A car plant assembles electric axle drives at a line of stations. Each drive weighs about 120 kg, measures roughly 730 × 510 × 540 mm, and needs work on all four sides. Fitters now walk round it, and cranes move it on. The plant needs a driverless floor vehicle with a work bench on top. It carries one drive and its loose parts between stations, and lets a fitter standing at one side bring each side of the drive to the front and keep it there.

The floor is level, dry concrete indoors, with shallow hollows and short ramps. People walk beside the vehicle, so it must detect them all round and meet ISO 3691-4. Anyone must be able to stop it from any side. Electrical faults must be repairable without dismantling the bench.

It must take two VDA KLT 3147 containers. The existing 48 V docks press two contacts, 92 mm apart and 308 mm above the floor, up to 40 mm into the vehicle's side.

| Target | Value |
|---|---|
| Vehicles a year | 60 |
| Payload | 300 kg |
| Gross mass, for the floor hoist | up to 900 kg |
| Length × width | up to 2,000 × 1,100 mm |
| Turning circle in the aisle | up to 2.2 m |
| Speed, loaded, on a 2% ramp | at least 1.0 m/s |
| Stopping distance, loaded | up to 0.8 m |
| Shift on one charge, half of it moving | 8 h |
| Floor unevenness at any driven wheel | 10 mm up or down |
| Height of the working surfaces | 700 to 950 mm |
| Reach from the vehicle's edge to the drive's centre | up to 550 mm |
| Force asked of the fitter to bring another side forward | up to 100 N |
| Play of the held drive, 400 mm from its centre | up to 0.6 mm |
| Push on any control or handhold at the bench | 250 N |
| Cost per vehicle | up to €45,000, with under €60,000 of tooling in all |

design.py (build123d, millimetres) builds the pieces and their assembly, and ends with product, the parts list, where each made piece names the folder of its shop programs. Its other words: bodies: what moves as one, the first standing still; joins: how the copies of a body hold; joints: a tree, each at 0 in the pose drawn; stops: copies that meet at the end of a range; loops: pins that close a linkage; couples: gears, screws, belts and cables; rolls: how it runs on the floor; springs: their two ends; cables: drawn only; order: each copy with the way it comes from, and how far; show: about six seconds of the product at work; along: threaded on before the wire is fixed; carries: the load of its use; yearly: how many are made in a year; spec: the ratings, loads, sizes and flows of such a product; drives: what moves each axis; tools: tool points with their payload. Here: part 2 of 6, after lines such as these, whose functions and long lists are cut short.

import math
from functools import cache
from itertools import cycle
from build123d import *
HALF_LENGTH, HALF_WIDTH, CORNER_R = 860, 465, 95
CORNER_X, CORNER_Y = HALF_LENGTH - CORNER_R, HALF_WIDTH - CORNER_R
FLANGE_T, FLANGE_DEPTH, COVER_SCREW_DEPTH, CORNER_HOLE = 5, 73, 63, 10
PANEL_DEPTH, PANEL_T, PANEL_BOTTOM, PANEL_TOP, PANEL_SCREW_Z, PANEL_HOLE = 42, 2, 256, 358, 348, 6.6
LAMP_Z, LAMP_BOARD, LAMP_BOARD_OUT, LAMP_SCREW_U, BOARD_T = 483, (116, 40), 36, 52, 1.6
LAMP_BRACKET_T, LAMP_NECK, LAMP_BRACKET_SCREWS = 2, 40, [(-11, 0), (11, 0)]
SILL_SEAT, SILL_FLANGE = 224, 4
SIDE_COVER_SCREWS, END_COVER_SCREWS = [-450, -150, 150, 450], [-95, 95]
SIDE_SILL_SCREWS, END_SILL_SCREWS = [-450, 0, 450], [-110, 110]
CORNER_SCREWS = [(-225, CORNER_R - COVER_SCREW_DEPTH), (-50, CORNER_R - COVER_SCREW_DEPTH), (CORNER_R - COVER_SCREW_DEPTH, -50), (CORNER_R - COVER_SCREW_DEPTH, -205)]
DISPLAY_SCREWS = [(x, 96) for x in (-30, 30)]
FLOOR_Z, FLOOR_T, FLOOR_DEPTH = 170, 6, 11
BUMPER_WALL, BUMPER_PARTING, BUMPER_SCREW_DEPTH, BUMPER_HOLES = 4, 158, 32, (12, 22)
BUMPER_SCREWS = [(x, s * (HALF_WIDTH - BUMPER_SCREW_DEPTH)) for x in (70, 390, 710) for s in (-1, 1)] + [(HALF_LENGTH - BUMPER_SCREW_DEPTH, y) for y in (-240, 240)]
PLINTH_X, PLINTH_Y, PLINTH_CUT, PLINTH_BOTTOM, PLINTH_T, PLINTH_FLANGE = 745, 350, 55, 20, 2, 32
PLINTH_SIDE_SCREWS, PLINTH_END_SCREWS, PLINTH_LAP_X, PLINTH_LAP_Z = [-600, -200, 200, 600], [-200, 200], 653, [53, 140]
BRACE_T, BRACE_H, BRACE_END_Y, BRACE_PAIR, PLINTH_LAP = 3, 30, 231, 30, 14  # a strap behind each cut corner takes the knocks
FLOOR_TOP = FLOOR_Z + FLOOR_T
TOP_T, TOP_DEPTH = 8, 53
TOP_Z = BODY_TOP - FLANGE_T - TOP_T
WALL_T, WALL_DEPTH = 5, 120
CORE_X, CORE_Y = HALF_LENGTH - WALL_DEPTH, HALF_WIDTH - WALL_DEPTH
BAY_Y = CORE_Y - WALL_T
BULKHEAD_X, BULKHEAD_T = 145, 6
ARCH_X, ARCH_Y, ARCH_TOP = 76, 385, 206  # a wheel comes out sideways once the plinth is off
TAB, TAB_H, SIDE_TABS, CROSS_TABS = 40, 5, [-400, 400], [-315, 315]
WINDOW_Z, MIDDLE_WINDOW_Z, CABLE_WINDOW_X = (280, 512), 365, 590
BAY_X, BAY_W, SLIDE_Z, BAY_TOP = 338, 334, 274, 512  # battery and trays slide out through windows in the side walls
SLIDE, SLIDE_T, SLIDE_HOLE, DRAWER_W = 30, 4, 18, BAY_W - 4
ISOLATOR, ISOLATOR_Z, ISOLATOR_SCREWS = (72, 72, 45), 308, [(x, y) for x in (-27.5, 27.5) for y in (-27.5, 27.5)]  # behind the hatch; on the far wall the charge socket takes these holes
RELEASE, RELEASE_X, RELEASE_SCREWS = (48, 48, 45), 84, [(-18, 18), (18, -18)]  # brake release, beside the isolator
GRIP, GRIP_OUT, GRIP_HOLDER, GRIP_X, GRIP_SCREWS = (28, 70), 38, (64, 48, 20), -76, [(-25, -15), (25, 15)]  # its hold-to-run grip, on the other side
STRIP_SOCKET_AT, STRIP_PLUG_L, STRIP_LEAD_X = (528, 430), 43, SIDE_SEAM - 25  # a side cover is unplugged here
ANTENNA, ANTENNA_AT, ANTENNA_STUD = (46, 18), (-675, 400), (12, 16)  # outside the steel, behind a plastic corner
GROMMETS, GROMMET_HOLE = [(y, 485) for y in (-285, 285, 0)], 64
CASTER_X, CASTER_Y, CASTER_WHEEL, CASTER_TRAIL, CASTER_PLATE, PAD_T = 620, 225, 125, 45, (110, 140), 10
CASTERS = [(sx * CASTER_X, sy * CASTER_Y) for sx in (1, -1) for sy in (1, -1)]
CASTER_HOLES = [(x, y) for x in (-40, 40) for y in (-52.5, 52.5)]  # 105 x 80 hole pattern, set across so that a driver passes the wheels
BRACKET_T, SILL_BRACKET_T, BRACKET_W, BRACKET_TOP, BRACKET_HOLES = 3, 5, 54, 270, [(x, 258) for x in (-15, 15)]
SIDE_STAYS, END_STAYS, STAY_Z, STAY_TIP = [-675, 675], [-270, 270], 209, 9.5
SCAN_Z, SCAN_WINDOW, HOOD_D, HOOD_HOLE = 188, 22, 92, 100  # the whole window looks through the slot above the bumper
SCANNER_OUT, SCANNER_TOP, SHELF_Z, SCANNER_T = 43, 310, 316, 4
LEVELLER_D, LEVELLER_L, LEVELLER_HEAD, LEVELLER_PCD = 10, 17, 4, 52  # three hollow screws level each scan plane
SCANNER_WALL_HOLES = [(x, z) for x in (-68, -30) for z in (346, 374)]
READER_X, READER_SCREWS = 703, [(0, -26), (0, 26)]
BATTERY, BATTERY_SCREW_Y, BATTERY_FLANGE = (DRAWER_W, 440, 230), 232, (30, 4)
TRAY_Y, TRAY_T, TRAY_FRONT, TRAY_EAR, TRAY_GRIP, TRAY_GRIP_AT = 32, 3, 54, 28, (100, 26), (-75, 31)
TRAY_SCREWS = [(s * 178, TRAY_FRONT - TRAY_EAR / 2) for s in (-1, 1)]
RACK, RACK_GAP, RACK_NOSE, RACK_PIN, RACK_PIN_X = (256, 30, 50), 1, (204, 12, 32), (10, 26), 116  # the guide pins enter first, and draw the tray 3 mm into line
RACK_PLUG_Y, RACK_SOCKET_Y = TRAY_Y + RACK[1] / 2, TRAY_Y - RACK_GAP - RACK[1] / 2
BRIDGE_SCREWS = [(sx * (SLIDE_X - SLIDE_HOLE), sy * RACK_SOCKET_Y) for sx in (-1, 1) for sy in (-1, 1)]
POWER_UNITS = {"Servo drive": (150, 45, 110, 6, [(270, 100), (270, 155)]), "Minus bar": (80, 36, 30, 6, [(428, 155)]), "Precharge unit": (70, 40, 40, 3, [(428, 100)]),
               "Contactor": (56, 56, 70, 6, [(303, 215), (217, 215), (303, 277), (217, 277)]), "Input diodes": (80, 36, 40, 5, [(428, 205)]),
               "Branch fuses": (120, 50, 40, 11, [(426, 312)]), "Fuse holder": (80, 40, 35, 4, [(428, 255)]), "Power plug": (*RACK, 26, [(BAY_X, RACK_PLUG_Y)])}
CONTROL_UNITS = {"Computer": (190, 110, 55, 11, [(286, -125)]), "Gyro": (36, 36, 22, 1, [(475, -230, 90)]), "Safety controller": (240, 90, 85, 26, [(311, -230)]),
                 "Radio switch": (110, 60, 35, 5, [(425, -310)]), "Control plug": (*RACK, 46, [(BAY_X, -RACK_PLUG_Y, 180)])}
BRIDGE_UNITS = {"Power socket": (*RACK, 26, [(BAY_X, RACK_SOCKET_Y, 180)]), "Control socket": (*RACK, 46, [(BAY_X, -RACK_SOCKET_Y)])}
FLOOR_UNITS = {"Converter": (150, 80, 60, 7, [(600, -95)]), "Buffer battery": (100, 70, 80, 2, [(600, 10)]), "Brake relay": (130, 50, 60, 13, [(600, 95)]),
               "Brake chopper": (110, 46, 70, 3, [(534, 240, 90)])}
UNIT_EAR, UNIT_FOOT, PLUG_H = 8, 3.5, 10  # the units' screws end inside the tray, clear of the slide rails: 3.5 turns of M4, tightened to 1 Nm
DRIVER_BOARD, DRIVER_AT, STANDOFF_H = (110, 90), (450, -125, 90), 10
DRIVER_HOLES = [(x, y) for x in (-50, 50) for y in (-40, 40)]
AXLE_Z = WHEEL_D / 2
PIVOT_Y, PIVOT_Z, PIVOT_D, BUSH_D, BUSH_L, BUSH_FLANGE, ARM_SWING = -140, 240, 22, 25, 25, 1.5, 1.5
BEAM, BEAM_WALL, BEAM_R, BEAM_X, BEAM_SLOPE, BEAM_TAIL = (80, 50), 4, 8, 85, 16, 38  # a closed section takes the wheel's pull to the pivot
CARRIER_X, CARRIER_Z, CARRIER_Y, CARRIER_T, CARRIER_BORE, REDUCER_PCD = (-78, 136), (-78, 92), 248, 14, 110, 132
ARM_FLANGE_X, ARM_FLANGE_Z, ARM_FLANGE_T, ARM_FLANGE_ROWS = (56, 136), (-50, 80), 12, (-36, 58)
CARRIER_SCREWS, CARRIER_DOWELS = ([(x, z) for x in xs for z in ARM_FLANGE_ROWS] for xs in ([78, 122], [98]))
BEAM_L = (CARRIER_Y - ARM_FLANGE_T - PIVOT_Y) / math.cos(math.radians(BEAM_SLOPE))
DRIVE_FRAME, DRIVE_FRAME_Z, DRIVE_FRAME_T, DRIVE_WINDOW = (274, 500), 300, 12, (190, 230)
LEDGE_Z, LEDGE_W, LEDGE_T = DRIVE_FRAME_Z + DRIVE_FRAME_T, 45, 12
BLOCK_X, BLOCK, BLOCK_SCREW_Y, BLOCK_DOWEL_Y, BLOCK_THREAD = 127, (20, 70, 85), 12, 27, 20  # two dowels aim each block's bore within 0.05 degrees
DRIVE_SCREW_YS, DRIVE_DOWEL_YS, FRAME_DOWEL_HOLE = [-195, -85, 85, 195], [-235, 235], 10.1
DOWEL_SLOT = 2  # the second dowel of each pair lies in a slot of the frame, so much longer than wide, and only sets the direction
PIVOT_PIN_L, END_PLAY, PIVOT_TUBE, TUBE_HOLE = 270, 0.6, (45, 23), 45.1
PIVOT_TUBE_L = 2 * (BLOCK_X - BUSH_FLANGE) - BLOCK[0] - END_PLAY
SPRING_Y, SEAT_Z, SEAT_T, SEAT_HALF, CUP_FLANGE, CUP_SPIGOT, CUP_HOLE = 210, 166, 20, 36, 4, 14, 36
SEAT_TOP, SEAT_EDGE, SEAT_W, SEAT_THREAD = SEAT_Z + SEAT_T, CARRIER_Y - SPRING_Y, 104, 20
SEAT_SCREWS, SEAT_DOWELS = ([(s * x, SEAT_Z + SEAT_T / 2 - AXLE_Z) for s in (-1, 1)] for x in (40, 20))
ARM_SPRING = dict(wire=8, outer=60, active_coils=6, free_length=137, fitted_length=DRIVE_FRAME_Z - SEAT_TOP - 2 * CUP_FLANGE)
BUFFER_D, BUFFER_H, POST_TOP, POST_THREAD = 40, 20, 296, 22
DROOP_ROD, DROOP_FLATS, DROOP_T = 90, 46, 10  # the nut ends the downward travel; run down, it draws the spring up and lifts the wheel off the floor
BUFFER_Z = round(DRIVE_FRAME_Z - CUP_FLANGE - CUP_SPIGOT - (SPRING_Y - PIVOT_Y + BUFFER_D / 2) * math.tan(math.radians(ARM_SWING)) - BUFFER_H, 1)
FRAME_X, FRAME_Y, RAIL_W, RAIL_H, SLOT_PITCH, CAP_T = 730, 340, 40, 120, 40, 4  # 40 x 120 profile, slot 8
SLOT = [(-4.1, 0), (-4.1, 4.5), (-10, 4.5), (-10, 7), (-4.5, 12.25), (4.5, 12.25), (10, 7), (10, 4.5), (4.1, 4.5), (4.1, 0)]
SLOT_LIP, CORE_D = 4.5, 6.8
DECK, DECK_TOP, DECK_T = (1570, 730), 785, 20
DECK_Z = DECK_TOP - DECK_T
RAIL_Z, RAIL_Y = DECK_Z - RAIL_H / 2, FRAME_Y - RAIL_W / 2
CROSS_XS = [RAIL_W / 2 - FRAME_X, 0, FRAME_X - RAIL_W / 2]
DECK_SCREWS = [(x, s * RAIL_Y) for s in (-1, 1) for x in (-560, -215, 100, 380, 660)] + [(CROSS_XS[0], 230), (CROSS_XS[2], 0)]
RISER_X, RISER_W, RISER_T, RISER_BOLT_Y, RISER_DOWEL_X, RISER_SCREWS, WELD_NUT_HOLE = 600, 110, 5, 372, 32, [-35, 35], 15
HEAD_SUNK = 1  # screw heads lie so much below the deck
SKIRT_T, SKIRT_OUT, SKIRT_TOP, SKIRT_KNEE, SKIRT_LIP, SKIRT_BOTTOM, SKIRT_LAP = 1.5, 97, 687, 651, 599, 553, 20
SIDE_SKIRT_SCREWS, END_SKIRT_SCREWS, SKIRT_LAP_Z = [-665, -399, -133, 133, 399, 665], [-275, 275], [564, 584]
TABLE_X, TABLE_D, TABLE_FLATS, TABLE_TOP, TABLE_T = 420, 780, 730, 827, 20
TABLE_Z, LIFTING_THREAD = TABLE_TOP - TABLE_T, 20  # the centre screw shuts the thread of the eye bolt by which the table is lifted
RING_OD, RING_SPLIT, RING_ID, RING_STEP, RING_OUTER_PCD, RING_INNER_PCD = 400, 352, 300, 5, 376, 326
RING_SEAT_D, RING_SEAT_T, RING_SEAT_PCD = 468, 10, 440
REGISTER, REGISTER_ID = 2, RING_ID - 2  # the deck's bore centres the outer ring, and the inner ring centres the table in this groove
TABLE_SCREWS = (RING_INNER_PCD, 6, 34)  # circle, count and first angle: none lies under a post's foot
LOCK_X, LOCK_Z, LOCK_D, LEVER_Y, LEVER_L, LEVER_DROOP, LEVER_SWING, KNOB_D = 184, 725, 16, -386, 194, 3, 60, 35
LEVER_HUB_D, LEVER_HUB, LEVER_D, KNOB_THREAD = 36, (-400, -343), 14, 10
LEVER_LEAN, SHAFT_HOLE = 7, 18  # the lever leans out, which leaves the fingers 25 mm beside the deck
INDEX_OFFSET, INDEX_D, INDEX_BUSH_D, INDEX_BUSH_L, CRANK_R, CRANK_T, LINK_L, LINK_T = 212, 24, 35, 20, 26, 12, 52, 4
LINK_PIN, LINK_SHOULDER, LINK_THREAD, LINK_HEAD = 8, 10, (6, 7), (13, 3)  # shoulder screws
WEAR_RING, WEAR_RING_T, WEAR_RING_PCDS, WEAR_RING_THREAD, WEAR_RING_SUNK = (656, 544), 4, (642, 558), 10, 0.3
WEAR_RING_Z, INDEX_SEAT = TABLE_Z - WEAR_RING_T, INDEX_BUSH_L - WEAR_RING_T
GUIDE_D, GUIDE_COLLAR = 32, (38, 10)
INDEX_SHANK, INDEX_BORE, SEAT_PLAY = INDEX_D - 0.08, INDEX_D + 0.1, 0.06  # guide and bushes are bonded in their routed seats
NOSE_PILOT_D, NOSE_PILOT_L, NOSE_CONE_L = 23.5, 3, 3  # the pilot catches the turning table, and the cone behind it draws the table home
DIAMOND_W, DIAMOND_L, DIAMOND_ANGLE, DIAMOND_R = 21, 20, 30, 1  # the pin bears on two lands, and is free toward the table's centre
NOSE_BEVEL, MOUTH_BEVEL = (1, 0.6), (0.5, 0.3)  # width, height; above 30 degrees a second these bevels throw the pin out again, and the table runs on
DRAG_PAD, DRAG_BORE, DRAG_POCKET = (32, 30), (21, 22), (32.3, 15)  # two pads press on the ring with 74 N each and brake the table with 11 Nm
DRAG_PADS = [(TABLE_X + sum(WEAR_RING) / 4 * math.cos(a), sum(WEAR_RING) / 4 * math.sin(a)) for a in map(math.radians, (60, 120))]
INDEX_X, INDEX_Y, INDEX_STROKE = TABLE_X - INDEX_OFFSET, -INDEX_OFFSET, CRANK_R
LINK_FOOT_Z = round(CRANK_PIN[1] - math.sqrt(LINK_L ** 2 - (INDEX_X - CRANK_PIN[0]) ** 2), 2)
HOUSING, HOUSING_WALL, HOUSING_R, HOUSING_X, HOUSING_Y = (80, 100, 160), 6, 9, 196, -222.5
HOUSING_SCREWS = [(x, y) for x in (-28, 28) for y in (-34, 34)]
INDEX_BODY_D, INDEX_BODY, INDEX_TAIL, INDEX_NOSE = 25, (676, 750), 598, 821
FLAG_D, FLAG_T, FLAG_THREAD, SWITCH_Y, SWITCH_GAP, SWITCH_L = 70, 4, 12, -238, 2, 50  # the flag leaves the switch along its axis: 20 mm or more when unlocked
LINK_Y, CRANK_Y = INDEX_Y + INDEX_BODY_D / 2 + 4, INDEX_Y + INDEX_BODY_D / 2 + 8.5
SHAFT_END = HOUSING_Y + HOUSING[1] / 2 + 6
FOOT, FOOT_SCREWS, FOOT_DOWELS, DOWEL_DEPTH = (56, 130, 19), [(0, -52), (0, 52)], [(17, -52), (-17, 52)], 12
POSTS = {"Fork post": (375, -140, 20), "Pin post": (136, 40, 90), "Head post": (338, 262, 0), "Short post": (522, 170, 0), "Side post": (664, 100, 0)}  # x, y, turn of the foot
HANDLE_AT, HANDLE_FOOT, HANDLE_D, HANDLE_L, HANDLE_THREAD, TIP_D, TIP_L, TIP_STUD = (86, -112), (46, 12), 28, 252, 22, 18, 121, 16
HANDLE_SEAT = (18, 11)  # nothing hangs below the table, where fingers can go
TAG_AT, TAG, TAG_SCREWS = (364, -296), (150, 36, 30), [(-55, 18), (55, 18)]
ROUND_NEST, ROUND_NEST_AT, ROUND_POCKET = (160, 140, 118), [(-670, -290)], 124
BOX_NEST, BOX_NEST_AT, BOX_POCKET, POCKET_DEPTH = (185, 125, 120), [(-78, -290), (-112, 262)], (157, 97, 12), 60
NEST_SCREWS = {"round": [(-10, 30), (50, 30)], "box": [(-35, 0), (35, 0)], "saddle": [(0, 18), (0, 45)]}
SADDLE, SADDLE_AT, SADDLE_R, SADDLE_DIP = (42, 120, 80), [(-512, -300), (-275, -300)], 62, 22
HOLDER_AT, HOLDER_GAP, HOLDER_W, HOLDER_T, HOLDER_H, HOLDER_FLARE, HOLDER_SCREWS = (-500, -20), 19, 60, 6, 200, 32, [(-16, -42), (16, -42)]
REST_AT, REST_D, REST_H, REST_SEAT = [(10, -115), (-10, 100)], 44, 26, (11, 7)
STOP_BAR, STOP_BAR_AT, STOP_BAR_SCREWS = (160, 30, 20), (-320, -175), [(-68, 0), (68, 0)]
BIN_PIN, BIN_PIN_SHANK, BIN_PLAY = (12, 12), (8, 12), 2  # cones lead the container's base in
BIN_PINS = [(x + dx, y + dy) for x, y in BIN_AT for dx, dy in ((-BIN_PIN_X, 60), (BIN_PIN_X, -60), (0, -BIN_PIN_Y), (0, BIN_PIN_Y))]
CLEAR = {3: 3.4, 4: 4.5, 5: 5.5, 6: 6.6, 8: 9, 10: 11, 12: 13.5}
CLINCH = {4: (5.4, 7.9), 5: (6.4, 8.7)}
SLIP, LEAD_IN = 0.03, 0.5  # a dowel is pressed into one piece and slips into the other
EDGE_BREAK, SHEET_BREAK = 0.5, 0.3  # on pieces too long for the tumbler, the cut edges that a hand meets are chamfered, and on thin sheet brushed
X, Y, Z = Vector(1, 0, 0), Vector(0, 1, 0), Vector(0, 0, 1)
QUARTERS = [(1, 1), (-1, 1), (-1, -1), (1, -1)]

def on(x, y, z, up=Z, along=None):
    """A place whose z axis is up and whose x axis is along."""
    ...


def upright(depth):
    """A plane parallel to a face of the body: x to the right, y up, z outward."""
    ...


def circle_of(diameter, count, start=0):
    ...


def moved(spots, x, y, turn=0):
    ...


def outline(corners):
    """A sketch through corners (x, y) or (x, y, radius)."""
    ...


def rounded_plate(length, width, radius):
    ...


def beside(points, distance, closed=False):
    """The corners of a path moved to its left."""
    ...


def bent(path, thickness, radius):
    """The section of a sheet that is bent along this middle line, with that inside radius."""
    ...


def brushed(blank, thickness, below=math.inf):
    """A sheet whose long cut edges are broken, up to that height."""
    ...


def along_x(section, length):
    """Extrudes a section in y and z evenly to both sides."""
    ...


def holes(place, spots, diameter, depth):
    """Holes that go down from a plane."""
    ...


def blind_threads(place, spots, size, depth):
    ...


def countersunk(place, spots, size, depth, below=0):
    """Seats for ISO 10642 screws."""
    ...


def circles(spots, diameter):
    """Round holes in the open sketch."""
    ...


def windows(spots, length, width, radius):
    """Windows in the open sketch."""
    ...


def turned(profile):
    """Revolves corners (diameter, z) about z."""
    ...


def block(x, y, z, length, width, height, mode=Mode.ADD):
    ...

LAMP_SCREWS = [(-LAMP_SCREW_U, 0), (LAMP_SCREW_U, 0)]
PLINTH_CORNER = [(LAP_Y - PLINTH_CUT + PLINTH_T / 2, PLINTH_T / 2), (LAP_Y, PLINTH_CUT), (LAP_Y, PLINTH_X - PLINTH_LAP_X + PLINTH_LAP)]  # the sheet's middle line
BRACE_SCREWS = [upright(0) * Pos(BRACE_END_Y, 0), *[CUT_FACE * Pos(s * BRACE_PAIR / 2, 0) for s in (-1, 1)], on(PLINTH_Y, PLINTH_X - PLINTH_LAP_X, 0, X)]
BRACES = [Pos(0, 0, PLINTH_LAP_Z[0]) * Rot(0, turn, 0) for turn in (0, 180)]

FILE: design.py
def end_plinth_blank():
    middle, top = PLINTH_T / 2, FLOOR_Z - PLINTH_T / 2
    with BuildPart() as part:
        extrude(Plane.XY.offset(PLINTH_BOTTOM) * bent([(-x, y) for x, y in PLINTH_CORNER[::-1]] + PLINTH_CORNER, PLINTH_T, 2), amount=FLOOR_Z - 4 - PLINTH_BOTTOM)
        along_x(bent([(middle, 100), (middle, top), (-PLINTH_FLANGE, top)], PLINTH_T, 2), 520)
        holes(Pos(0, -18, FLOOR_Z), [(x, 0) for x in PLINTH_END_SCREWS], CLEAR[6], PLINTH_T)
        holes(on(PLINTH_Y, 0, 0, X), [(PLINTH_X - PLINTH_LAP_X, PLINTH_LAP_Z[1])], CLINCH[5][0], 2 * PLINTH_Y)
        for seat in (brace * screw for brace in BRACES for screw in BRACE_SCREWS):
            holes(seat, [(0, 0)], PANEL_HOLE, 2 * PLINTH_T)
    return part.part


@cache
def make_end_plinth():
    return brushed(end_plinth_blank(), PLINTH_T, below=BUMPER_PARTING)


@cache
def make_plinth_brace():
    with BuildPart() as part:
        extrude(bent(beside([(BRACE_END_Y - PLINTH_LAP, PLINTH_T / 2), *PLINTH_CORNER], (PLINTH_T + BRACE_T) / 2), BRACE_T, BRACE_T), amount=BRACE_H / 2, both=True)
        for seat in BRACE_SCREWS:
            holes(seat, [(0, 0)], 5, 2 * PLINTH_T + BRACE_T)
    return part.part


# ================================================================ chassis
def both_ends(spots):
    return [(s * x, s * y) for s in (1, -1) for x, y in spots]


def tab_slots():
    windows([(x, s * (CORE_Y - WALL_T / 2)) for x in SIDE_TABS for s in (-1, 1)], TAB + 2, WALL_T + 0.8, 0.5)
    windows([(s * (CORE_X - WALL_T / 2), y) for y in CROSS_TABS for s in (-1, 1)], WALL_T + 0.8, TAB + 2, 0.5)


def wall_blank(length, tabs):
    with Locations((0, (FLOOR_TOP + TOP_Z) / 2)):
        Rectangle(length, TOP_Z - FLOOR_TOP)
    for x in tabs:
        with Locations((x, (FLOOR_TOP + TOP_Z) / 2)):
            Rectangle(TAB, TOP_Z - FLOOR_TOP + 2 * TAB_H)


def unit_ears(length):
    return [(s * (length / 2 + UNIT_EAR), 0) for s in (-1, 1)]


def unit_screws(units):
    return [spot for length, _, _, _, places in units.values() for place in places for spot in moved(unit_ears(length), *place)]


def wall_threads(half, brackets):
    circles([spot for x in brackets for spot in moved(BRACKET_HOLES, x, 0)] + moved(SCANNER_WALL_HOLES, half, 0), 5)


FLOOR_PLATE = (2 * (HALF_LENGTH - FLOOR_DEPTH), 2 * (HALF_WIDTH - FLOOR_DEPTH), CORNER_R - FLOOR_DEPTH)


@cache
def floor_blank():
    with BuildPart() as part:
        with BuildSketch():
            RectangleRounded(*FLOOR_PLATE)
            windows([(0, 0)], DRIVE_FRAME[0] + 6, 2 * BAY_Y - 1, 5)
            windows([(0, 0)], 2 * ARCH_X, 2 * ARCH_Y, 8)
            windows(both_ends([(BAY_X, 0)]), 290, 540, 30)
            circles([(sx * (CORE_X + SCANNER_OUT), sy * (CORE_Y + SCANNER_OUT)) for sx, sy in QUARTERS], HOOD_HOLE)
            tab_slots()
            circles([spot for place in CASTERS for spot in moved(CASTER_HOLES, *place)], CLEAR[10])
            circles(moved(READER_SCREWS, READER_X, 0), CLEAR[5])
            circles([(READER_X, 0)], 24)
            circles(both_ends(BUMPER_SCREWS + [(x, PLINTH_Y + 18) for x in PLINTH_SIDE_SCREWS] + [(PLINTH_X + 18, y) for y in PLINTH_END_SCREWS]), 6)
            circles(unit_screws(FLOOR_UNITS), 4)
        extrude(amount=FLOOR_T)
    return part.part


def floor_rims(plate):
    """The rims that a hand meets: below, those of the three windows; above, those of the wheel arches and the scanners' holes, which lie in the scan slot."""
    lower, upper = (face.inner_wires().sort_by(SortBy.LENGTH) for face in plate.faces().filter_by(Axis.Z).sort_by(Axis.Z))
    return lower[-3:], upper.filter_by(lambda rim: math.isclose(rim.length, math.pi * HOOD_HOLE)) + upper[-1:]


@cache
def make_floor_plate():
    with BuildPart() as part:
        add(floor_blank())
        chamfer(part.faces().sort_by(Axis.Z)[-1].outer_wire().edges(), EDGE_BREAK)  # this edge lies open in the scan slot; the bumper covers the lower one
        chamfer([edge for rims in floor_rims(part.part) for edge in rims.edges()], EDGE_BREAK)
    return part.part


MODULE_DOWELS = [(s * RISER_X + RISER_DOWEL_X, -RISER_BOLT_Y) for s in (-1, 1)]


@cache
def make_top_plate():
    with BuildPart() as part:
        with BuildSketch():
            RectangleRounded(2 * (HALF_LENGTH - TOP_DEPTH), 2 * (HALF_WIDTH - TOP_DEPTH), CORNER_R - TOP_DEPTH)
            windows(both_ends([(447, 0)]), 546, 630, 30)
            windows([(0, 0)], 244, 600, 30)
            tab_slots()
            circles(both_ends([(x, HALF_WIDTH - COVER_SCREW_DEPTH) for x in SIDE_COVER_SCREWS] + [(HALF_LENGTH - COVER_SCREW_DEPTH, y) for y in END_COVER_SCREWS]), 6)
            circles(both_ends([(x, s * y) for x, y in moved(CORNER_SCREWS, CORNER_X, CORNER_Y) for s in (-1, 1)]), 6)
            circles(both_ends([(s * RISER_X, RISER_BOLT_Y) for s in (-1, 1)]), WELD_NUT_HOLE)
            circles(MODULE_DOWELS, 10)
            circles([(HALF_LENGTH - depth, y) for y, depth in DISPLAY_SCREWS], CLEAR[5])
            circles([spot for sx, sy in QUARTERS for spot in moved(LAMP_BRACKET_SCREWS, sx * CORNER_X, sy * CORNER_Y, -45 * sx * sy)], CLEAR[5])
        extrude(amount=TOP_T)
    return part.part


@cache
def make_side_wall():
    low, high = WINDOW_Z
    with BuildPart() as part:
        with BuildSketch():
            wall_blank(2 * CORE_X, SIDE_TABS)
            windows([(s * BAY_X, (SLIDE_Z + BAY_TOP) / 2) for s in (-1, 1)], BAY_W, BAY_TOP - SLIDE_Z, 2)
            windows([(s * CABLE_WINDOW_X, (MIDDLE_WINDOW_Z + high) / 2) for s in (-1, 1)], 80, high - MIDDLE_WINDOW_Z, 30)
            windows([(0, (MIDDLE_WINDOW_Z + high) / 2)], 240, high - MIDDLE_WINDOW_Z, 30)
            windows([(0, FLOOR_TOP)], 2 * ARCH_X, 2 * (ARCH_TOP - FLOOR_TOP), 8)
            wall_threads(CORE_X, SIDE_SILL_SCREWS + SIDE_STAYS)
            circles(moved(ISOLATOR_SCREWS, 0, ISOLATOR_Z) + moved(RELEASE_SCREWS, RELEASE_X, ISOLATOR_Z) + moved(GRIP_SCREWS, GRIP_X, ISOLATOR_Z), 5)
            circles([spot for s in (-1, 1) for spot in moved(TRAY_SCREWS, s * BAY_X, SLIDE_Z)], 6)
            circles([ANTENNA_AT, STRIP_SOCKET_AT], ANTENNA_STUD[0] + 0.5)
        extrude(amount=WALL_T)
    return part.part


@cache
def make_end_wall():
    low, high = WINDOW_Z
    with BuildPart() as part:
        with BuildSketch():
            wall_blank(2 * BAY_Y, CROSS_TABS)
            windows([(0, (low + high) / 2)], 480, high - low, 30)
            wall_threads(CORE_Y, END_SILL_SCREWS + END_STAYS)
        extrude(amount=WALL_T)
    return part.part


@cache
def make_bulkhead():
    with BuildPart() as part:
        with BuildSketch():
            wall_blank(2 * BAY_Y, [])
            windows([(y, 430) for y in (-145, 145)], 170, 140, 30)
            circles(GROMMETS, GROMMET_HOLE)
        extrude(amount=BULKHEAD_T)
    return part.part


@cache
def make_drive_ledge():
    with BuildPart() as part:
        with BuildSketch():
            with Locations((BULKHEAD_X - LEDGE_W / 2, 0)):
                Rectangle(LEDGE_W, 2 * BAY_Y)
            circles([(BLOCK_X, y) for y in DRIVE_SCREW_YS + DRIVE_DOWEL_YS], 10)
            windows([(BLOCK_X, s * PIVOT_Y) for s in (-1, 1)], 20, 2 * BLOCK_SCREW_Y + 20, 8)  # room for the heads of the pivot blocks' screws
        extrude(amount=LEDGE_T)
    return part.part


SLIDE_HOLES = [(s * y, SLIDE_HOLE) for s in (-1, 1) for y in (RACK_SOCKET_Y, BATTERY_SCREW_Y)]


@cache
def make_slide_rail():
    with BuildPart() as part:
        along_x(outline([(0, 0), (SLIDE, 0), (SLIDE, SLIDE_T), (SLIDE_T, SLIDE_T), (SLIDE_T, SLIDE), (0, SLIDE)]), 2 * BAY_Y)
        holes(Pos(0, 0, SLIDE_T), SLIDE_HOLES, 6, SLIDE_T)
    return part.part


@cache
def make_caster_pad():
    with BuildPart() as part:
        with BuildSketch():
            RectangleRounded(*CASTER_PLATE, 8)
            circles(CASTER_HOLES, 10)
        extrude(amount=PAD_T)
    return part.part


def wall_bracket(thickness, bottom, tip):
    y, z = WALL_DEPTH - thickness / 2, bottom + thickness / 2
    along_x(bent([(y, BRACKET_TOP), (y, z), (tip, z)], thickness, thickness), BRACKET_W)
    holes(upright(WALL_DEPTH - thickness), BRACKET_HOLES, CLEAR[5], thickness)


@cache
def make_sill_bracket():
    with BuildPart() as part:
        wall_bracket(SILL_BRACKET_T, SILL_SEAT - SILL_BRACKET_T, 51)
        holes(Pos(0, 0, SILL_SEAT), [(0, COVER_SCREW_DEPTH)], 5, SILL_BRACKET_T)
    return part.part


@cache
def make_corner_stay():
    """Its tip stands 1.5 mm behind a corner's band and takes a knock."""
    with BuildPart() as part:
        wall_bracket(BRACKET_T, STAY_Z, STAY_TIP)
    return part.part


SCANNER_THREADS = circle_of(LEVELLER_PCD, 3)
SCANNER_HOLES = moved(SCANNER_THREADS, SCANNER_OUT, -SCANNER_OUT, -45)


@cache
def make_scanner_bracket():
    y, z = -SCANNER_T / 2, SHELF_Z + SCANNER_T / 2
    with BuildPart() as part:
        extrude(Plane.YZ.offset(-84) * bent([(y, 388), (y, z), (-30, z)], SCANNER_T, 4), amount=70, dir=X)
        extrude(Plane.XY.offset(SHELF_Z) * outline([(-84, -8), (10, -8), (20, -2, 5), (82, -2, 5), (82, -58, 10), (58, -82, 10), (20, -82, 10), (-84, -40, 5)]), amount=SCANNER_T)
        holes(upright(-SCANNER_T), SCANNER_WALL_HOLES, CLEAR[5], SCANNER_T)
        holes(Pos(0, 0, SHELF_Z + SCANNER_T), SCANNER_HOLES, LEVELLER_D, SCANNER_T)
    return part.part


def tray(units, side):
    """A drawer whose front has a hand hole, and two ears that lie on the side wall."""
    y, z = side * (CORE_Y + TRAY_T / 2), TRAY_T / 2
    front, (ear_x, ear_z) = upright(y - TRAY_T / 2), TRAY_SCREWS[1]
    along_x(bent([(side * TRAY_Y, z), (y, z), (y, TRAY_FRONT)], TRAY_T, TRAY_T), DRAWER_W)
    extrude(front * Pos(0, ear_z) * rounded_plate(2 * ear_x + TRAY_EAR, TRAY_EAR, 6), amount=-TRAY_T)
    extrude(front * Pos(*TRAY_GRIP_AT) * rounded_plate(*TRAY_GRIP, 12), amount=-TRAY_T, mode=Mode.SUBTRACT)
    holes(front, TRAY_SCREWS, CLEAR[6] + 1, TRAY_T)
    holes(Pos(0, 0, TRAY_T), moved(unit_screws(units), -BAY_X, 0), 4, TRAY_T)


@cache
def make_power_tray():
    with BuildPart() as part:
        tray(POWER_UNITS, 1)
    return part.part


@cache
def make_control_tray():
    with BuildPart() as part:
        tray(CONTROL_UNITS, -1)
        holes(Pos(0, 0, TRAY_T), moved(moved(DRIVER_HOLES, *DRIVER_AT), -BAY_X, 0), 4.2, TRAY_T)
    return part.part


@cache
def make_socket_bridge():
    with BuildPart() as part:
        with BuildSketch():
            RectangleRounded(DRAWER_W, 2 * (TRAY_Y - RACK_GAP), 3)
            circles(BRIDGE_SCREWS, CLEAR[6])
            circles(moved(unit_screws(BRIDGE_UNITS), -BAY_X, 0), 4)
        extrude(amount=TRAY_T)
    return part.part


def board(size, screws):
    with BuildPart() as part:
        with BuildSketch():
            Rectangle(*size)
            circles(screws, 3.2)
        extrude(amount=BOARD_T)
    return part.part


@cache
def make_lamp_board():
    return board(LAMP_BOARD, LAMP_SCREWS)


@cache
def make_driver_board():
    return board(DRIVER_BOARD, DRIVER_HOLES)


# ================================================================ swing arms and wheels
def tube_profile(outer, inner, length, edge=0.5):
    return [(inner + 2 * edge, 0), (outer - 2 * edge, 0), (outer, edge), (outer, length - edge), (outer - 2 * edge, length),
            (inner + 2 * edge, length), (inner, length - edge), (inner, edge)]


def lathe_piece(profile):
    with BuildPart() as part:
        turned(profile)
    return part.part


@cache
def make_arm_beam():
    height, width = BEAM
    with BuildPart() as part:
        with BuildSketch(Plane.YZ.offset(-BEAM_TAIL)):
            RectangleRounded(height, width, BEAM_R)
            RectangleRounded(height - 2 * BEAM_WALL, width - 2 * BEAM_WALL, BEAM_R - BEAM_WALL, mode=Mode.SUBTRACT)
        extrude(amount=BEAM_TAIL + BEAM_L + height)
        split(bisect_by=Plane((BEAM_L, 0, 0), z_dir=X.rotate(Axis.Z, BEAM_SLOPE)), keep=Keep.BOTTOM)
        holes(Pos(0, 0, width / 2), [(0, 0)], TUBE_HOLE, width)
    return part.part


@cache
def make_pivot_tube():
    outer, inner = PIVOT_TUBE
    end = [(inner, BUSH_L + 1.5), (BUSH_D, BUSH_L + 1), (BUSH_D, LEAD_IN), (BUSH_D + 2 * LEAD_IN, 0), (outer - 2, 0), (outer, 1)]
    return lathe_piece(end + [(d, PIVOT_TUBE_L - z) for d, z in end[::-1]])


def on_drive(spots):
    """Places (x, z) from the axle, in the plane of a drive, whose y points down."""
    return [(x, -z) for x, z in spots]


def drive_plate(xs, zs):
    return Pos(sum(xs) / 2, -sum(zs) / 2) * rounded_plate(xs[1] - xs[0], zs[1] - zs[0], 6)


@cache
def make_arm_flange():
    with BuildPart() as part:
        with BuildSketch():
            add(drive_plate(ARM_FLANGE_X, ARM_FLANGE_Z))
            circles(on_drive(CARRIER_SCREWS), 10)
            circles(on_drive(CARRIER_DOWELS), 8)
        extrude(amount=ARM_FLANGE_T)
    return part.part


CARRIER_HOLES, CARRIER_DOWEL_HOLES = circle_of(REDUCER_PCD, 4, 45) + on_drive(CARRIER_SCREWS + SEAT_SCREWS), on_drive(CARRIER_DOWELS + SEAT_DOWELS)


@cache
def make_drive_carrier():
    with BuildPart() as part:
        with BuildSketch():
            add(drive_plate(CARRIER_X, CARRIER_Z))
            circles([(0, 0)], CARRIER_BORE)
            circles(CARRIER_HOLES, CLEAR[10])
            circles(CARRIER_DOWEL_HOLES, 8 + SLIP)
        extrude(amount=CARRIER_T)
        chamfer(part.edges().filter_by(GeomType.CIRCLE).group_by(Axis.Z)[-1].sort_by(SortBy.RADIUS)[-1], LEAD_IN)
    return part.part


def seat_outline(edge=SEAT_EDGE):
    half = [(SEAT_HALF, -SEAT_HALF, 10), (SEAT_W / 2, 8, 10), (SEAT_W / 2, edge)]
    return outline(half + [(-c[0], *c[1:]) for c in half[::-1]])

@cache
def make_spring_seat():
    carrier = on(0, SEAT_EDGE, AXLE_Z - SEAT_Z, Y)
    with BuildPart() as part:
        extrude(seat_outline(), amount=SEAT_T)
        holes(Pos(0, 0, SEAT_T), [(0, 0)], CLEAR[10], SEAT_T)
        blind_threads(carrier, on_drive(SEAT_SCREWS), 10, SEAT_THREAD)
        holes(carrier, on_drive(SEAT_DOWELS), 8, DOWEL_DEPTH + 1)
    return part.part


DRIVE_SCREWS = both_ends([(BLOCK_X, y) for y in DRIVE_SCREW_YS])
DRIVE_DOWELS = [(BLOCK_X, y) for y in DRIVE_DOWEL_YS]
BLOCKS = both_ends([(s * BLOCK_X, PIVOT_Y) for s in (-1, 1)])
BLOCK_SCREWS, BLOCK_DOWELS = ([(0, -y), (0, y)] for y in (BLOCK_SCREW_Y, BLOCK_DOWEL_Y))
BLOCK_TOP = DRIVE_FRAME_Z - PIVOT_Z
BLOCK_HOLES = [spot for place in BLOCKS for spot in moved(BLOCK_SCREWS, *place)]
FRAME_DOWEL_PAIRS = {8 + SLIP: [moved(BLOCK_DOWELS, *place) for place in BLOCKS], FRAME_DOWEL_HOLE: [DRIVE_DOWELS]}  # by width: places of the hole and of the slot


def dowel_slot(spot, width):
    with BuildSketch() as sketch:
        with Locations(spot):
            SlotCenterToCenter(DOWEL_SLOT, width, rotation=90)
    return sketch.sketch


def drive_frame_outline():
    with BuildSketch() as sketch:
        RectangleRounded(*DRIVE_FRAME, 6)
        windows([(0, 0)], *DRIVE_WINDOW, 30)
        circles(both_ends([(0, SPRING_Y)]), CUP_HOLE)
    return sketch.sketch


@cache
def make_drive_frame():
    with BuildPart() as part:
        with BuildSketch():
            add(drive_frame_outline())
            circles(DRIVE_SCREWS + BLOCK_HOLES, CLEAR[10])
            for width, pairs in FRAME_DOWEL_PAIRS.items():
                for hole, slot in pairs:
                    circles([hole], width)
                    add(dowel_slot(slot, width), mode=Mode.SUBTRACT)
        extrude(amount=DRIVE_FRAME_T)
    return part.part


@cache
def make_pivot_block():
    thick, width, height = BLOCK
    with BuildPart() as part:
        block(0, 0, BLOCK_TOP - height, *BLOCK)
        holes(on(thick / 2, 0, 0, X), [(0, 0)], PIVOT_D, thick)
        chamfer(part.edges().filter_by(GeomType.CIRCLE), LEAD_IN)
        blind_threads(Pos(0, 0, BLOCK_TOP), BLOCK_SCREWS, 10, BLOCK_THREAD)
        holes(Pos(0, 0, BLOCK_TOP), BLOCK_DOWELS, 8, DOWEL_DEPTH + 1)
        holes(Pos(), [(0, 0)], 8, height - BLOCK_TOP)
    return part.part


PIVOT_PIN = [(0, 0), (PIVOT_D - 2.05, 0), (PIVOT_D - 0.05, 1), (PIVOT_D - 0.05, PIVOT_PIN_L - 1), (PIVOT_D - 2.05, PIVOT_PIN_L), (0, PIVOT_PIN_L)]
POST_L, POST_STEP = POST_TOP - SEAT_TOP, BUFFER_Z - SEAT_TOP
SPRING_POST = [(0, 0), (63, 0), (64, 0.5), (64, CUP_FLANGE), (42, CUP_FLANGE), (42, POST_STEP - 1), (40, POST_STEP), (20, POST_STEP), (20, POST_L - 1), (18, POST_L), (0, POST_L)]
SPRING_CUP = [(28, 0), (40, 0), (42, 1), (42, CUP_SPIGOT), (64, CUP_SPIGOT), (64, CUP_SPIGOT + CUP_FLANGE), (CUP_HOLE - 0.4, CUP_SPIGOT + CUP_FLANGE),
              (CUP_HOLE - 0.4, CUP_SPIGOT + CUP_FLANGE + 7), (CUP_HOLE - 2.4, CUP_SPIGOT + CUP_FLANGE + 8), (28, CUP_SPIGOT + CUP_FLANGE + 8)]


@cache
def make_pivot_pin():
    return lathe_piece(PIVOT_PIN)


@cache
def make_spring_post():
    with BuildPart() as part:
        turned(SPRING_POST)
        blind_threads(Pos(0, 0, POST_L), [(0, 0)], 12, POST_THREAD)
        blind_threads(on(0, 0, 0, -Z), [(0, 0)], 10, POST_THREAD)
    return part.part


@cache
def make_spring_cup():
    return lathe_piece(SPRING_CUP)


@cache
def make_droop_nut():
    with BuildPart() as part:
        with BuildSketch():
            RegularPolygon(DROOP_FLATS / 2, 6, major_radius=False)
            circles([(0, 0)], 12)
        extrude(amount=DROOP_T)
    return part.part


def coil(wire, outer, fitted_length, **_):
    return sleeve(outer, outer - 2 * wire, fitted_length)


@cache
def make_arm_spring():
    return coil(**ARM_SPRING)


# ================================================================ deck
def rail_section():
    """The outline and the hollows of the 40 x 120 profile."""
    w, h, levels = RAIL_W / 2, RAIL_H / 2, (-SLOT_PITCH, 0, SLOT_PITCH)
    half = [(u, -h + v) for u, v in SLOT] + [(w, -h, 3)] + [(w - v, z + u) for z in levels for u, v in SLOT] + [(w, h, 3)]
    cell = [(17.5, -7.5), (17.5, 7.5), (12, 7.5), (6.5, 13), (-6.5, 13), (-12, 7.5), (-17.5, 7.5), (-17.5, -7.5), (-12, -7.5), (-6.5, -13), (6.5, -13), (12, -7.5)]
    with BuildSketch() as sketch:
        add(outline(half + [(-c[0], -c[1], *c[2:]) for c in half]))
        for z in (-SLOT_PITCH / 2, SLOT_PITCH / 2):
            add(outline(moved(cell, 0, z)), mode=Mode.SUBTRACT)
        windows([(x, z) for x in (-15, 15) for z in (-h + 5, h - 5)], 5, 5, 1)
        circles([(0, z) for z in levels], CORE_D)
    return sketch.sketch


CONNECTORS = [(x, z) for x in CROSS_XS for z in (-SLOT_PITCH, SLOT_PITCH)]
KEY_HOLE, CORE_THREAD = 7, 22


def long_rail():
    along_x(rail_section(), 2 * (FRAME_X - CAP_T))
    holes(upright(-RAIL_W / 2), CONNECTORS, KEY_HOLE, RAIL_W)


@cache
def make_far_rail():
    with BuildPart() as part:
        long_rail()
    return part.part


@cache
def make_near_rail():
    with BuildPart() as part:
        long_rail()
        holes(upright(-RAIL_W / 2), [(LOCK_X, LOCK_Z - RAIL_Z)], SHAFT_HOLE, RAIL_W)
    return part.part


@cache
def make_cross_rail():
    half = FRAME_Y - RAIL_W
    with BuildPart() as part:
        along_x(rail_section(), 2 * half)
        for s in (-1, 1):
            holes(on(s * half, 0, 0, s * X), [(0, -SLOT_PITCH), (0, SLOT_PITCH)], 8, CORE_THREAD)
    return part.part


@cache
def make_riser():
    top, foot = DECK_Z - RAIL_H - RISER_T / 2, TOP_Z + TOP_T + RISER_T / 2
    with BuildPart() as part:
        along_x(bent([(RAIL_W, top), (-4, top), (-4, foot), (FRAME_Y - RISER_BOLT_Y - 18, foot)], RISER_T, 5), RISER_W)
        holes(Pos(0, 0, top + RISER_T / 2), [(x, RAIL_W / 2) for x in RISER_SCREWS], CLEAR[8], RISER_T)
        holes(Pos(0, 0, foot + RISER_T / 2), [(0, FRAME_Y - RISER_BOLT_Y)], CLEAR[12], RISER_T)
        holes(Pos(0, 0, foot + RISER_T / 2), [(RISER_DOWEL_X, FRAME_Y - RISER_BOLT_Y)], 10.3, RISER_T)
    return part.part


SKIRT_PATH = [(-SKIRT_T / 2, SKIRT_TOP), (-SKIRT_T / 2, SKIRT_KNEE), (SKIRT_T / 2 - SKIRT_OUT, SKIRT_LIP), (SKIRT_T / 2 - SKIRT_OUT, SKIRT_BOTTOM)]


def skirt(half, screws):
    with BuildPart() as part:
        along_x(bent(SKIRT_PATH, SKIRT_T, 4.5), 2 * half)
        with BuildSketch(upright(0)):
            with Locations(*[(x, RAIL_Z - SLOT_PITCH + 3) for x in screws]):
                SlotOverall(20, CLEAR[6], rotation=90)
        extrude(amount=SKIRT_T, mode=Mode.SUBTRACT)
        holes(upright(-SKIRT_OUT), [(s * (half - SKIRT_LAP / 2), z) for s in (-1, 1) for z in SKIRT_LAP_Z], CLEAR[4], SKIRT_T)
    return part.part


@cache
def make_side_skirt():
    return brushed(skirt(FRAME_X, SIDE_SKIRT_SCREWS), SKIRT_T)


@cache
def make_end_skirt():
    return brushed(skirt(FRAME_Y, END_SKIRT_SCREWS), SKIRT_T)


def skirt_corner_path():
    """The corner lies one sheet inside the straight skirts: (out from the rails' corner, height)."""
    _, top, lip, bottom = [(-y, z) for y, z in beside(SKIRT_PATH, SKIRT_T)]
    start = 1
    return [(start, top[1] + (lip[1] - top[1]) * (start - top[0]) / (lip[0] - top[0])), lip, bottom]


SKIRT_CORNER_FACES = [on(-SKIRT_LAP / 2, SKIRT_OUT - SKIRT_T, 0, Y, -X), on(SKIRT_OUT - SKIRT_T, -SKIRT_LAP / 2, 0, X, Y)]


@cache
def make_skirt_corner():
    section = split(bent(skirt_corner_path(), SKIRT_T, 3), Plane.YZ.offset(3), mode=Mode.PRIVATE)
    with BuildPart() as part:
        revolve(Plane.XZ * section, Axis.Z, 90)
        extrude(Plane.YZ * section, amount=SKIRT_LAP, dir=-X)
        extrude(Plane.XZ * section, amount=SKIRT_LAP, dir=-Y)
        for face in SKIRT_CORNER_FACES:
            holes(face, [(0, z) for z in SKIRT_LAP_Z], CLINCH[4][0], SKIRT_T)
    return part.part


NEST_HOLES = [spot for kind, places in (("round", ROUND_NEST_AT), ("box", BOX_NEST_AT), ("saddle", SADDLE_AT)) for place in places for spot in moved(NEST_SCREWS[kind], *place)]
HOLDER_PLACES = [(HOLDER_AT[0] + s * HOLDER_GAP / 2, HOLDER_AT[1], s * 90) for s in (-1, 1)]
HOLDER_HOLES = [spot for place in HOLDER_PLACES for spot in moved(HOLDER_SCREWS, *place)]
RING_SEAT_SCREWS = circle_of(RING_SEAT_PCD, 8, 22.5)
INDEX_HOLES = [(sx * INDEX_OFFSET, sy * INDEX_OFFSET) for sx in (-1, 1) for sy in (-1, 1)]
FOOT_HOLES = [spot for place in POSTS.values() for spot in moved(FOOT_SCREWS, *place)]
FOOT_DOWEL_HOLES = [spot for place in POSTS.values() for spot in moved(FOOT_DOWELS, *place)]


@cache
def make_deck_plate():
    top = Pos(0, 0, DECK_T)
    with BuildPart() as part:
        with BuildSketch():
            RectangleRounded(*DECK, 20)
            circles([(TABLE_X, 0)], RING_OD)
        extrude(amount=DECK_T)
        chamfer(part.faces().sort_by(Axis.Z)[-1].edges(), 1)
        chamfer(part.faces().sort_by(Axis.Z)[0].outer_wire().edges(), EDGE_BREAK)
        countersunk(top, DECK_SCREWS, 8, DECK_T, HEAD_SUNK)
        countersunk(top, moved(HOUSING_SCREWS, HOUSING_X, HOUSING_Y), 6, DECK_T, HEAD_SUNK)
        holes(top, moved(RING_SEAT_SCREWS, TABLE_X, 0), 8, DECK_T)
        holes(top, HOLDER_HOLES + REST_AT + moved(STOP_BAR_SCREWS, *STOP_BAR_AT), 6, DECK_T)
        holes(top, NEST_HOLES, CLEAR[8], DECK_T)
        holes(top, BIN_PINS, BIN_PIN_SHANK[0], BIN_PIN_SHANK[1] + 1)
        holes(top, [(INDEX_X, INDEX_Y)], GUIDE_D, DECK_T)
        holes(top, DRAG_PADS, *DRAG_POCKET)
    return part.part


@cache
def make_ring_seat():
    with BuildPart() as part:
        with BuildSketch():
            Circle(RING_SEAT_D / 2)
            circles([(0, 0)], RING_SPLIT - 20)
            circles(RING_SEAT_SCREWS + circle_of(RING_OUTER_PCD, 8), CLEAR[8])
        extrude(amount=RING_SEAT_T)
    return part.part


def table_outline():
    with BuildSketch() as sketch:
        Circle(TABLE_D / 2)
        Rectangle(TABLE_FLATS, TABLE_FLATS, mode=Mode.INTERSECT)
    return sketch.sketch


HANDLE_HOLE = moved([HANDLE_AT], -TABLE_X, 0)
WEAR_RING_SCREWS = [spot for circle in WEAR_RING_PCDS for spot in circle_of(circle, 8, 22.5)]


@cache
def make_turntable():
    top = Pos(0, 0, TABLE_T)
    with BuildPart() as part:
        extrude(table_outline(), amount=TABLE_T)
        chamfer(part.faces().sort_by(Axis.Z)[-1].outer_wire().edges(), 1)
        chamfer(part.faces().sort_by(Axis.Z)[0].outer_wire().edges(), EDGE_BREAK)
        add(sleeve(RING_SPLIT, REGISTER_ID, REGISTER), mode=Mode.SUBTRACT)
        holes(Pos(0, 0, INDEX_SEAT), INDEX_HOLES, INDEX_BUSH_D, INDEX_SEAT)
        holes(Pos(0, 0, HANDLE_SEAT[1]), HANDLE_HOLE, *HANDLE_SEAT)
        blind_threads(on(0, 0, 0, -Z), WEAR_RING_SCREWS, 4, WEAR_RING_THREAD)
        countersunk(top, circle_of(*TABLE_SCREWS), 8, TABLE_T)
        holes(top, [(0, 0)], LIFTING_THREAD, TABLE_T)
        holes(top, moved(FOOT_HOLES, -TABLE_X, 0), 8, TABLE_T)
        holes(top, moved(FOOT_DOWEL_HOLES, -TABLE_X, 0), 8, DOWEL_DEPTH + 1)
        holes(top, moved(TAG_SCREWS, TAG_AT[0] - TABLE_X, TAG_AT[1]), 5, TABLE_T)
        holes(top, HANDLE_HOLE, CLEAR[10], TABLE_T)
    return part.part


@cache
def make_wear_ring():
    outer, inner = WEAR_RING
    with BuildPart() as part:
        with BuildSketch():
            Circle(outer / 2)
            circles([(0, 0)], inner)
            circles(INDEX_HOLES, INDEX_BUSH_D + 0.6)
        extrude(amount=WEAR_RING_T)
        countersunk(Pos(0, 0, WEAR_RING_T), WEAR_RING_SCREWS, 4, WEAR_RING_T, WEAR_RING_SUNK)
    return part.part


# ================================================================ table lock
LOCK_BUSH_D, CROSS_PIN, STOP_PIN = 18, 5, 10
CRANK_FLANK = [Vector(8, 14), Vector(CRANK_R + 8, 7)]
STOP_ON_FLANK = CRANK_FLANK[0] * 0.3 + CRANK_FLANK[1] * 0.7 + Z.cross(CRANK_FLANK[1] - CRANK_FLANK[0]).normalized() * STOP_PIN / 2
CRANK_STOPS = [(LOCK_X - u, LOCK_Z - s * v) for u, v in moved([tuple(STOP_ON_FLANK)[:2]], 0, 0, LEVER_SWING / 2) for s in (1, -1)]  # the crank's tail swings between them
HOUSING_Z = DECK_Z - HOUSING[2] / 2
SHAFT_START = LEVER_HUB[0] + 32
SHAFT_L, CLIP_Y = SHAFT_END - SHAFT_START, HOUSING_Y + HOUSING[1] / 2 + 1.2
HUB_PIN_Y = SHAFT_START + 13
LOCK_SHAFT = [(0, 0), (LOCK_D - 1.05, 0), (LOCK_D - 0.05, 0.5), (LOCK_D - 0.05, CLIP_Y - SHAFT_START), (12, CLIP_Y - SHAFT_START), (12, CLIP_Y - SHAFT_START + 1.35),
              (LOCK_D - 0.05, CLIP_Y - SHAFT_START + 1.35), (LOCK_D - 0.05, SHAFT_L - 0.5), (LOCK_D - 1.05, SHAFT_L), (0, SHAFT_L)]
LEVER_HUB_L = LEVER_HUB[1] - LEVER_HUB[0]
LEVER_SEAT_Z, LEVER_SLOPE = LEVER_Y - LEVER_HUB[0], math.tan(math.radians(LEVER_LEAN))
LEVER_SEAT_R = LEVER_HUB_D / 2 - LEVER_SEAT_Z * LEVER_SLOPE
LEVER_HUB_PROFILE = [(0, 0), (LEVER_HUB_D - 10, 0), (LEVER_HUB_D - 4 * (LEVER_SEAT_Z - 1) * LEVER_SLOPE, 2), (LEVER_HUB_D, 2 * LEVER_SEAT_Z), (LEVER_HUB_D, LEVER_HUB_L - 1),
                     (LEVER_HUB_D - 2, LEVER_HUB_L), (0, LEVER_HUB_L)]
INDEX_PIN = [(d, z - INDEX_TAIL) for d, z in [
    (0, INDEX_TAIL), (13, INDEX_TAIL), (15, INDEX_TAIL + 1), (15, INDEX_BODY[0] - 1), (17, INDEX_BODY[0]),
    (INDEX_BODY_D, INDEX_BODY[0]), (INDEX_BODY_D, INDEX_BODY[1] - 3), (INDEX_SHANK, INDEX_BODY[1] - 1),
    (INDEX_SHANK, INDEX_NOSE - NOSE_PILOT_L - NOSE_CONE_L), (NOSE_PILOT_D, INDEX_NOSE - NOSE_PILOT_L),
    (NOSE_PILOT_D, INDEX_NOSE - NOSE_BEVEL[1]), (NOSE_PILOT_D - 2 * NOSE_BEVEL[0], INDEX_NOSE), (0, INDEX_NOSE)]]
DIAMOND_TIP, INDEX_BEARING = DIAMOND_W / 2 / math.tan(math.radians(DIAMOND_ANGLE)), math.degrees(math.atan2(-INDEX_Y, TABLE_X - INDEX_X))
INDEX_DIAMOND = moved([(DIAMOND_W / 2, 0), (0, DIAMOND_TIP), (-DIAMOND_W / 2, 0), (0, -DIAMOND_TIP)], 0, 0, INDEX_BEARING)
PIN_GUIDE = [(d, z - INDEX_BODY[1]) for d, z in [
    (INDEX_D + 1, INDEX_BODY[1]), (GUIDE_D - 2, INDEX_BODY[1]), (GUIDE_D - 1, INDEX_BODY[1] + 0.5), (GUIDE_D - 1, DECK_Z + 1), (GUIDE_D - SEAT_PLAY, DECK_Z + 3), (GUIDE_D - SEAT_PLAY, DECK_TOP),
    (GUIDE_COLLAR[0], DECK_TOP), (GUIDE_COLLAR[0], DECK_TOP + GUIDE_COLLAR[1] - 1), (GUIDE_COLLAR[0] - 2, DECK_TOP + GUIDE_COLLAR[1]),
    (INDEX_D, DECK_TOP + GUIDE_COLLAR[1]), (INDEX_D, INDEX_BODY[1] + 0.5)]]
INDEX_BUSH = [(INDEX_BORE + 2 * MOUTH_BEVEL[0], 0), (INDEX_BUSH_D - 1, 0), (INDEX_BUSH_D - SEAT_PLAY, MOUTH_BEVEL[1]), (INDEX_BUSH_D - SEAT_PLAY, INDEX_BUSH_L - 1),
              (INDEX_BUSH_D - 1, INDEX_BUSH_L), (INDEX_BORE, INDEX_BUSH_L), (INDEX_BORE, MOUTH_BEVEL[1])]
DRAG_PAD_PROFILE = [(0, 0), (DRAG_PAD[0] - 2, 0), (DRAG_PAD[0], 1), (DRAG_PAD[0], DRAG_PAD[1] - 1), (DRAG_PAD[0] - 3, DRAG_PAD[1]), (0, DRAG_PAD[1])]
LEVER_SEAT = Rot(0, 0, LEVER_SWING / 2 - LEVER_DROOP) * on(-LEVER_SEAT_R, 0, LEVER_SEAT_Z, -X - LEVER_SLOPE * Z)
HUB_SEAT, HUB_THREAD, ROD_IN_HUB, KNOB_DEPTH = LEVER_HUB[1] - SHAFT_START + 1, 19, 16, 20
KNOB_AT, KNOB_FLAT = round(LEVER_L - LEVER_SEAT_R), KNOB_D / 2 - 2  # the knob's centre from the seat, and its flat from the centre
ROD_SHOULDER, ROD_THREADS, ROD_RELIEF = ROD_IN_HUB + KNOB_AT - KNOB_FLAT, (32, 14), (7.7, 4)  # relief to DIN 76
ROD_L = ROD_SHOULDER + KNOB_DEPTH - 2
LEVER_ROD = [(0, 0), (LEVER_D - 3, 0), (LEVER_D, 1.5), (LEVER_D, ROD_SHOULDER), (KNOB_THREAD, ROD_SHOULDER), (KNOB_THREAD, ROD_L - 1), (KNOB_THREAD - 2, ROD_L), (0, ROD_L)]


@cache
def make_lock_housing():
    length, width, height = HOUSING
    with BuildPart() as part:
        with BuildSketch() as section:
            RectangleRounded(width, height, HOUSING_R)
            RectangleRounded(width - 2 * HOUSING_WALL, height - 2 * HOUSING_WALL, HOUSING_R - HOUSING_WALL, mode=Mode.SUBTRACT)
        along_x(section.sketch, length)
        pin = [(INDEX_X - HOUSING_X, INDEX_Y - HOUSING_Y)]
        holes(Pos(0, 0, height / 2), HOUSING_SCREWS, 6, HOUSING_WALL)
        holes(Pos(0, 0, height / 2), pin, GUIDE_D, HOUSING_WALL)
        holes(Pos(0, 0, HOUSING_WALL - height / 2), pin, 16, HOUSING_WALL)
        holes(upright(-width / 2), [(LOCK_X - HOUSING_X, LOCK_Z - HOUSING_Z)], LOCK_BUSH_D, width)
        holes(Pos(0, 0, HOUSING_WALL - height / 2), [(INDEX_X - HOUSING_X, SWITCH_Y - HOUSING_Y)], 12, HOUSING_WALL)
        holes(upright(-width / 2), moved(CRANK_STOPS, -HOUSING_X, -HOUSING_Z), STOP_PIN, width)
        holes(upright(width / 2 - HOUSING_WALL), [(INDEX_X - HOUSING_X, LINK_FOOT_Z - HOUSING_Z)], LINK_HEAD[0] + 2, HOUSING_WALL)  # way in for the link's screw
    return part.part


@cache
def make_lock_shaft():
    with BuildPart() as part:
        turned(LOCK_SHAFT)
        holes(on(0, LOCK_D, 0, Y, -X), [(0, y - SHAFT_START) for y in (HUB_PIN_Y, CRANK_Y + CRANK_T / 2)], CROSS_PIN, 2 * LOCK_D)
    return part.part


@cache
def make_lever_hub():
    with BuildPart() as part:
        turned(LEVER_HUB_PROFILE)
        holes(Pos(0, 0, LEVER_HUB_L), [(0, 0)], LOCK_D, HUB_SEAT)
        holes(on(0, LEVER_HUB_D, 0, Y, -X), [(0, HUB_PIN_Y - LEVER_HUB[0])], CROSS_PIN, 2 * LEVER_HUB_D)
        blind_threads(LEVER_SEAT * Pos(0, 0, 1), [(0, 0)], LEVER_D, HUB_THREAD + 1)
    return part.part


@cache
def make_lever_rod():
    with BuildPart() as part:
        turned(LEVER_ROD)
        add(sleeve(LEVER_D, *ROD_RELIEF, ROD_SHOULDER), mode=Mode.SUBTRACT)
    return part.part
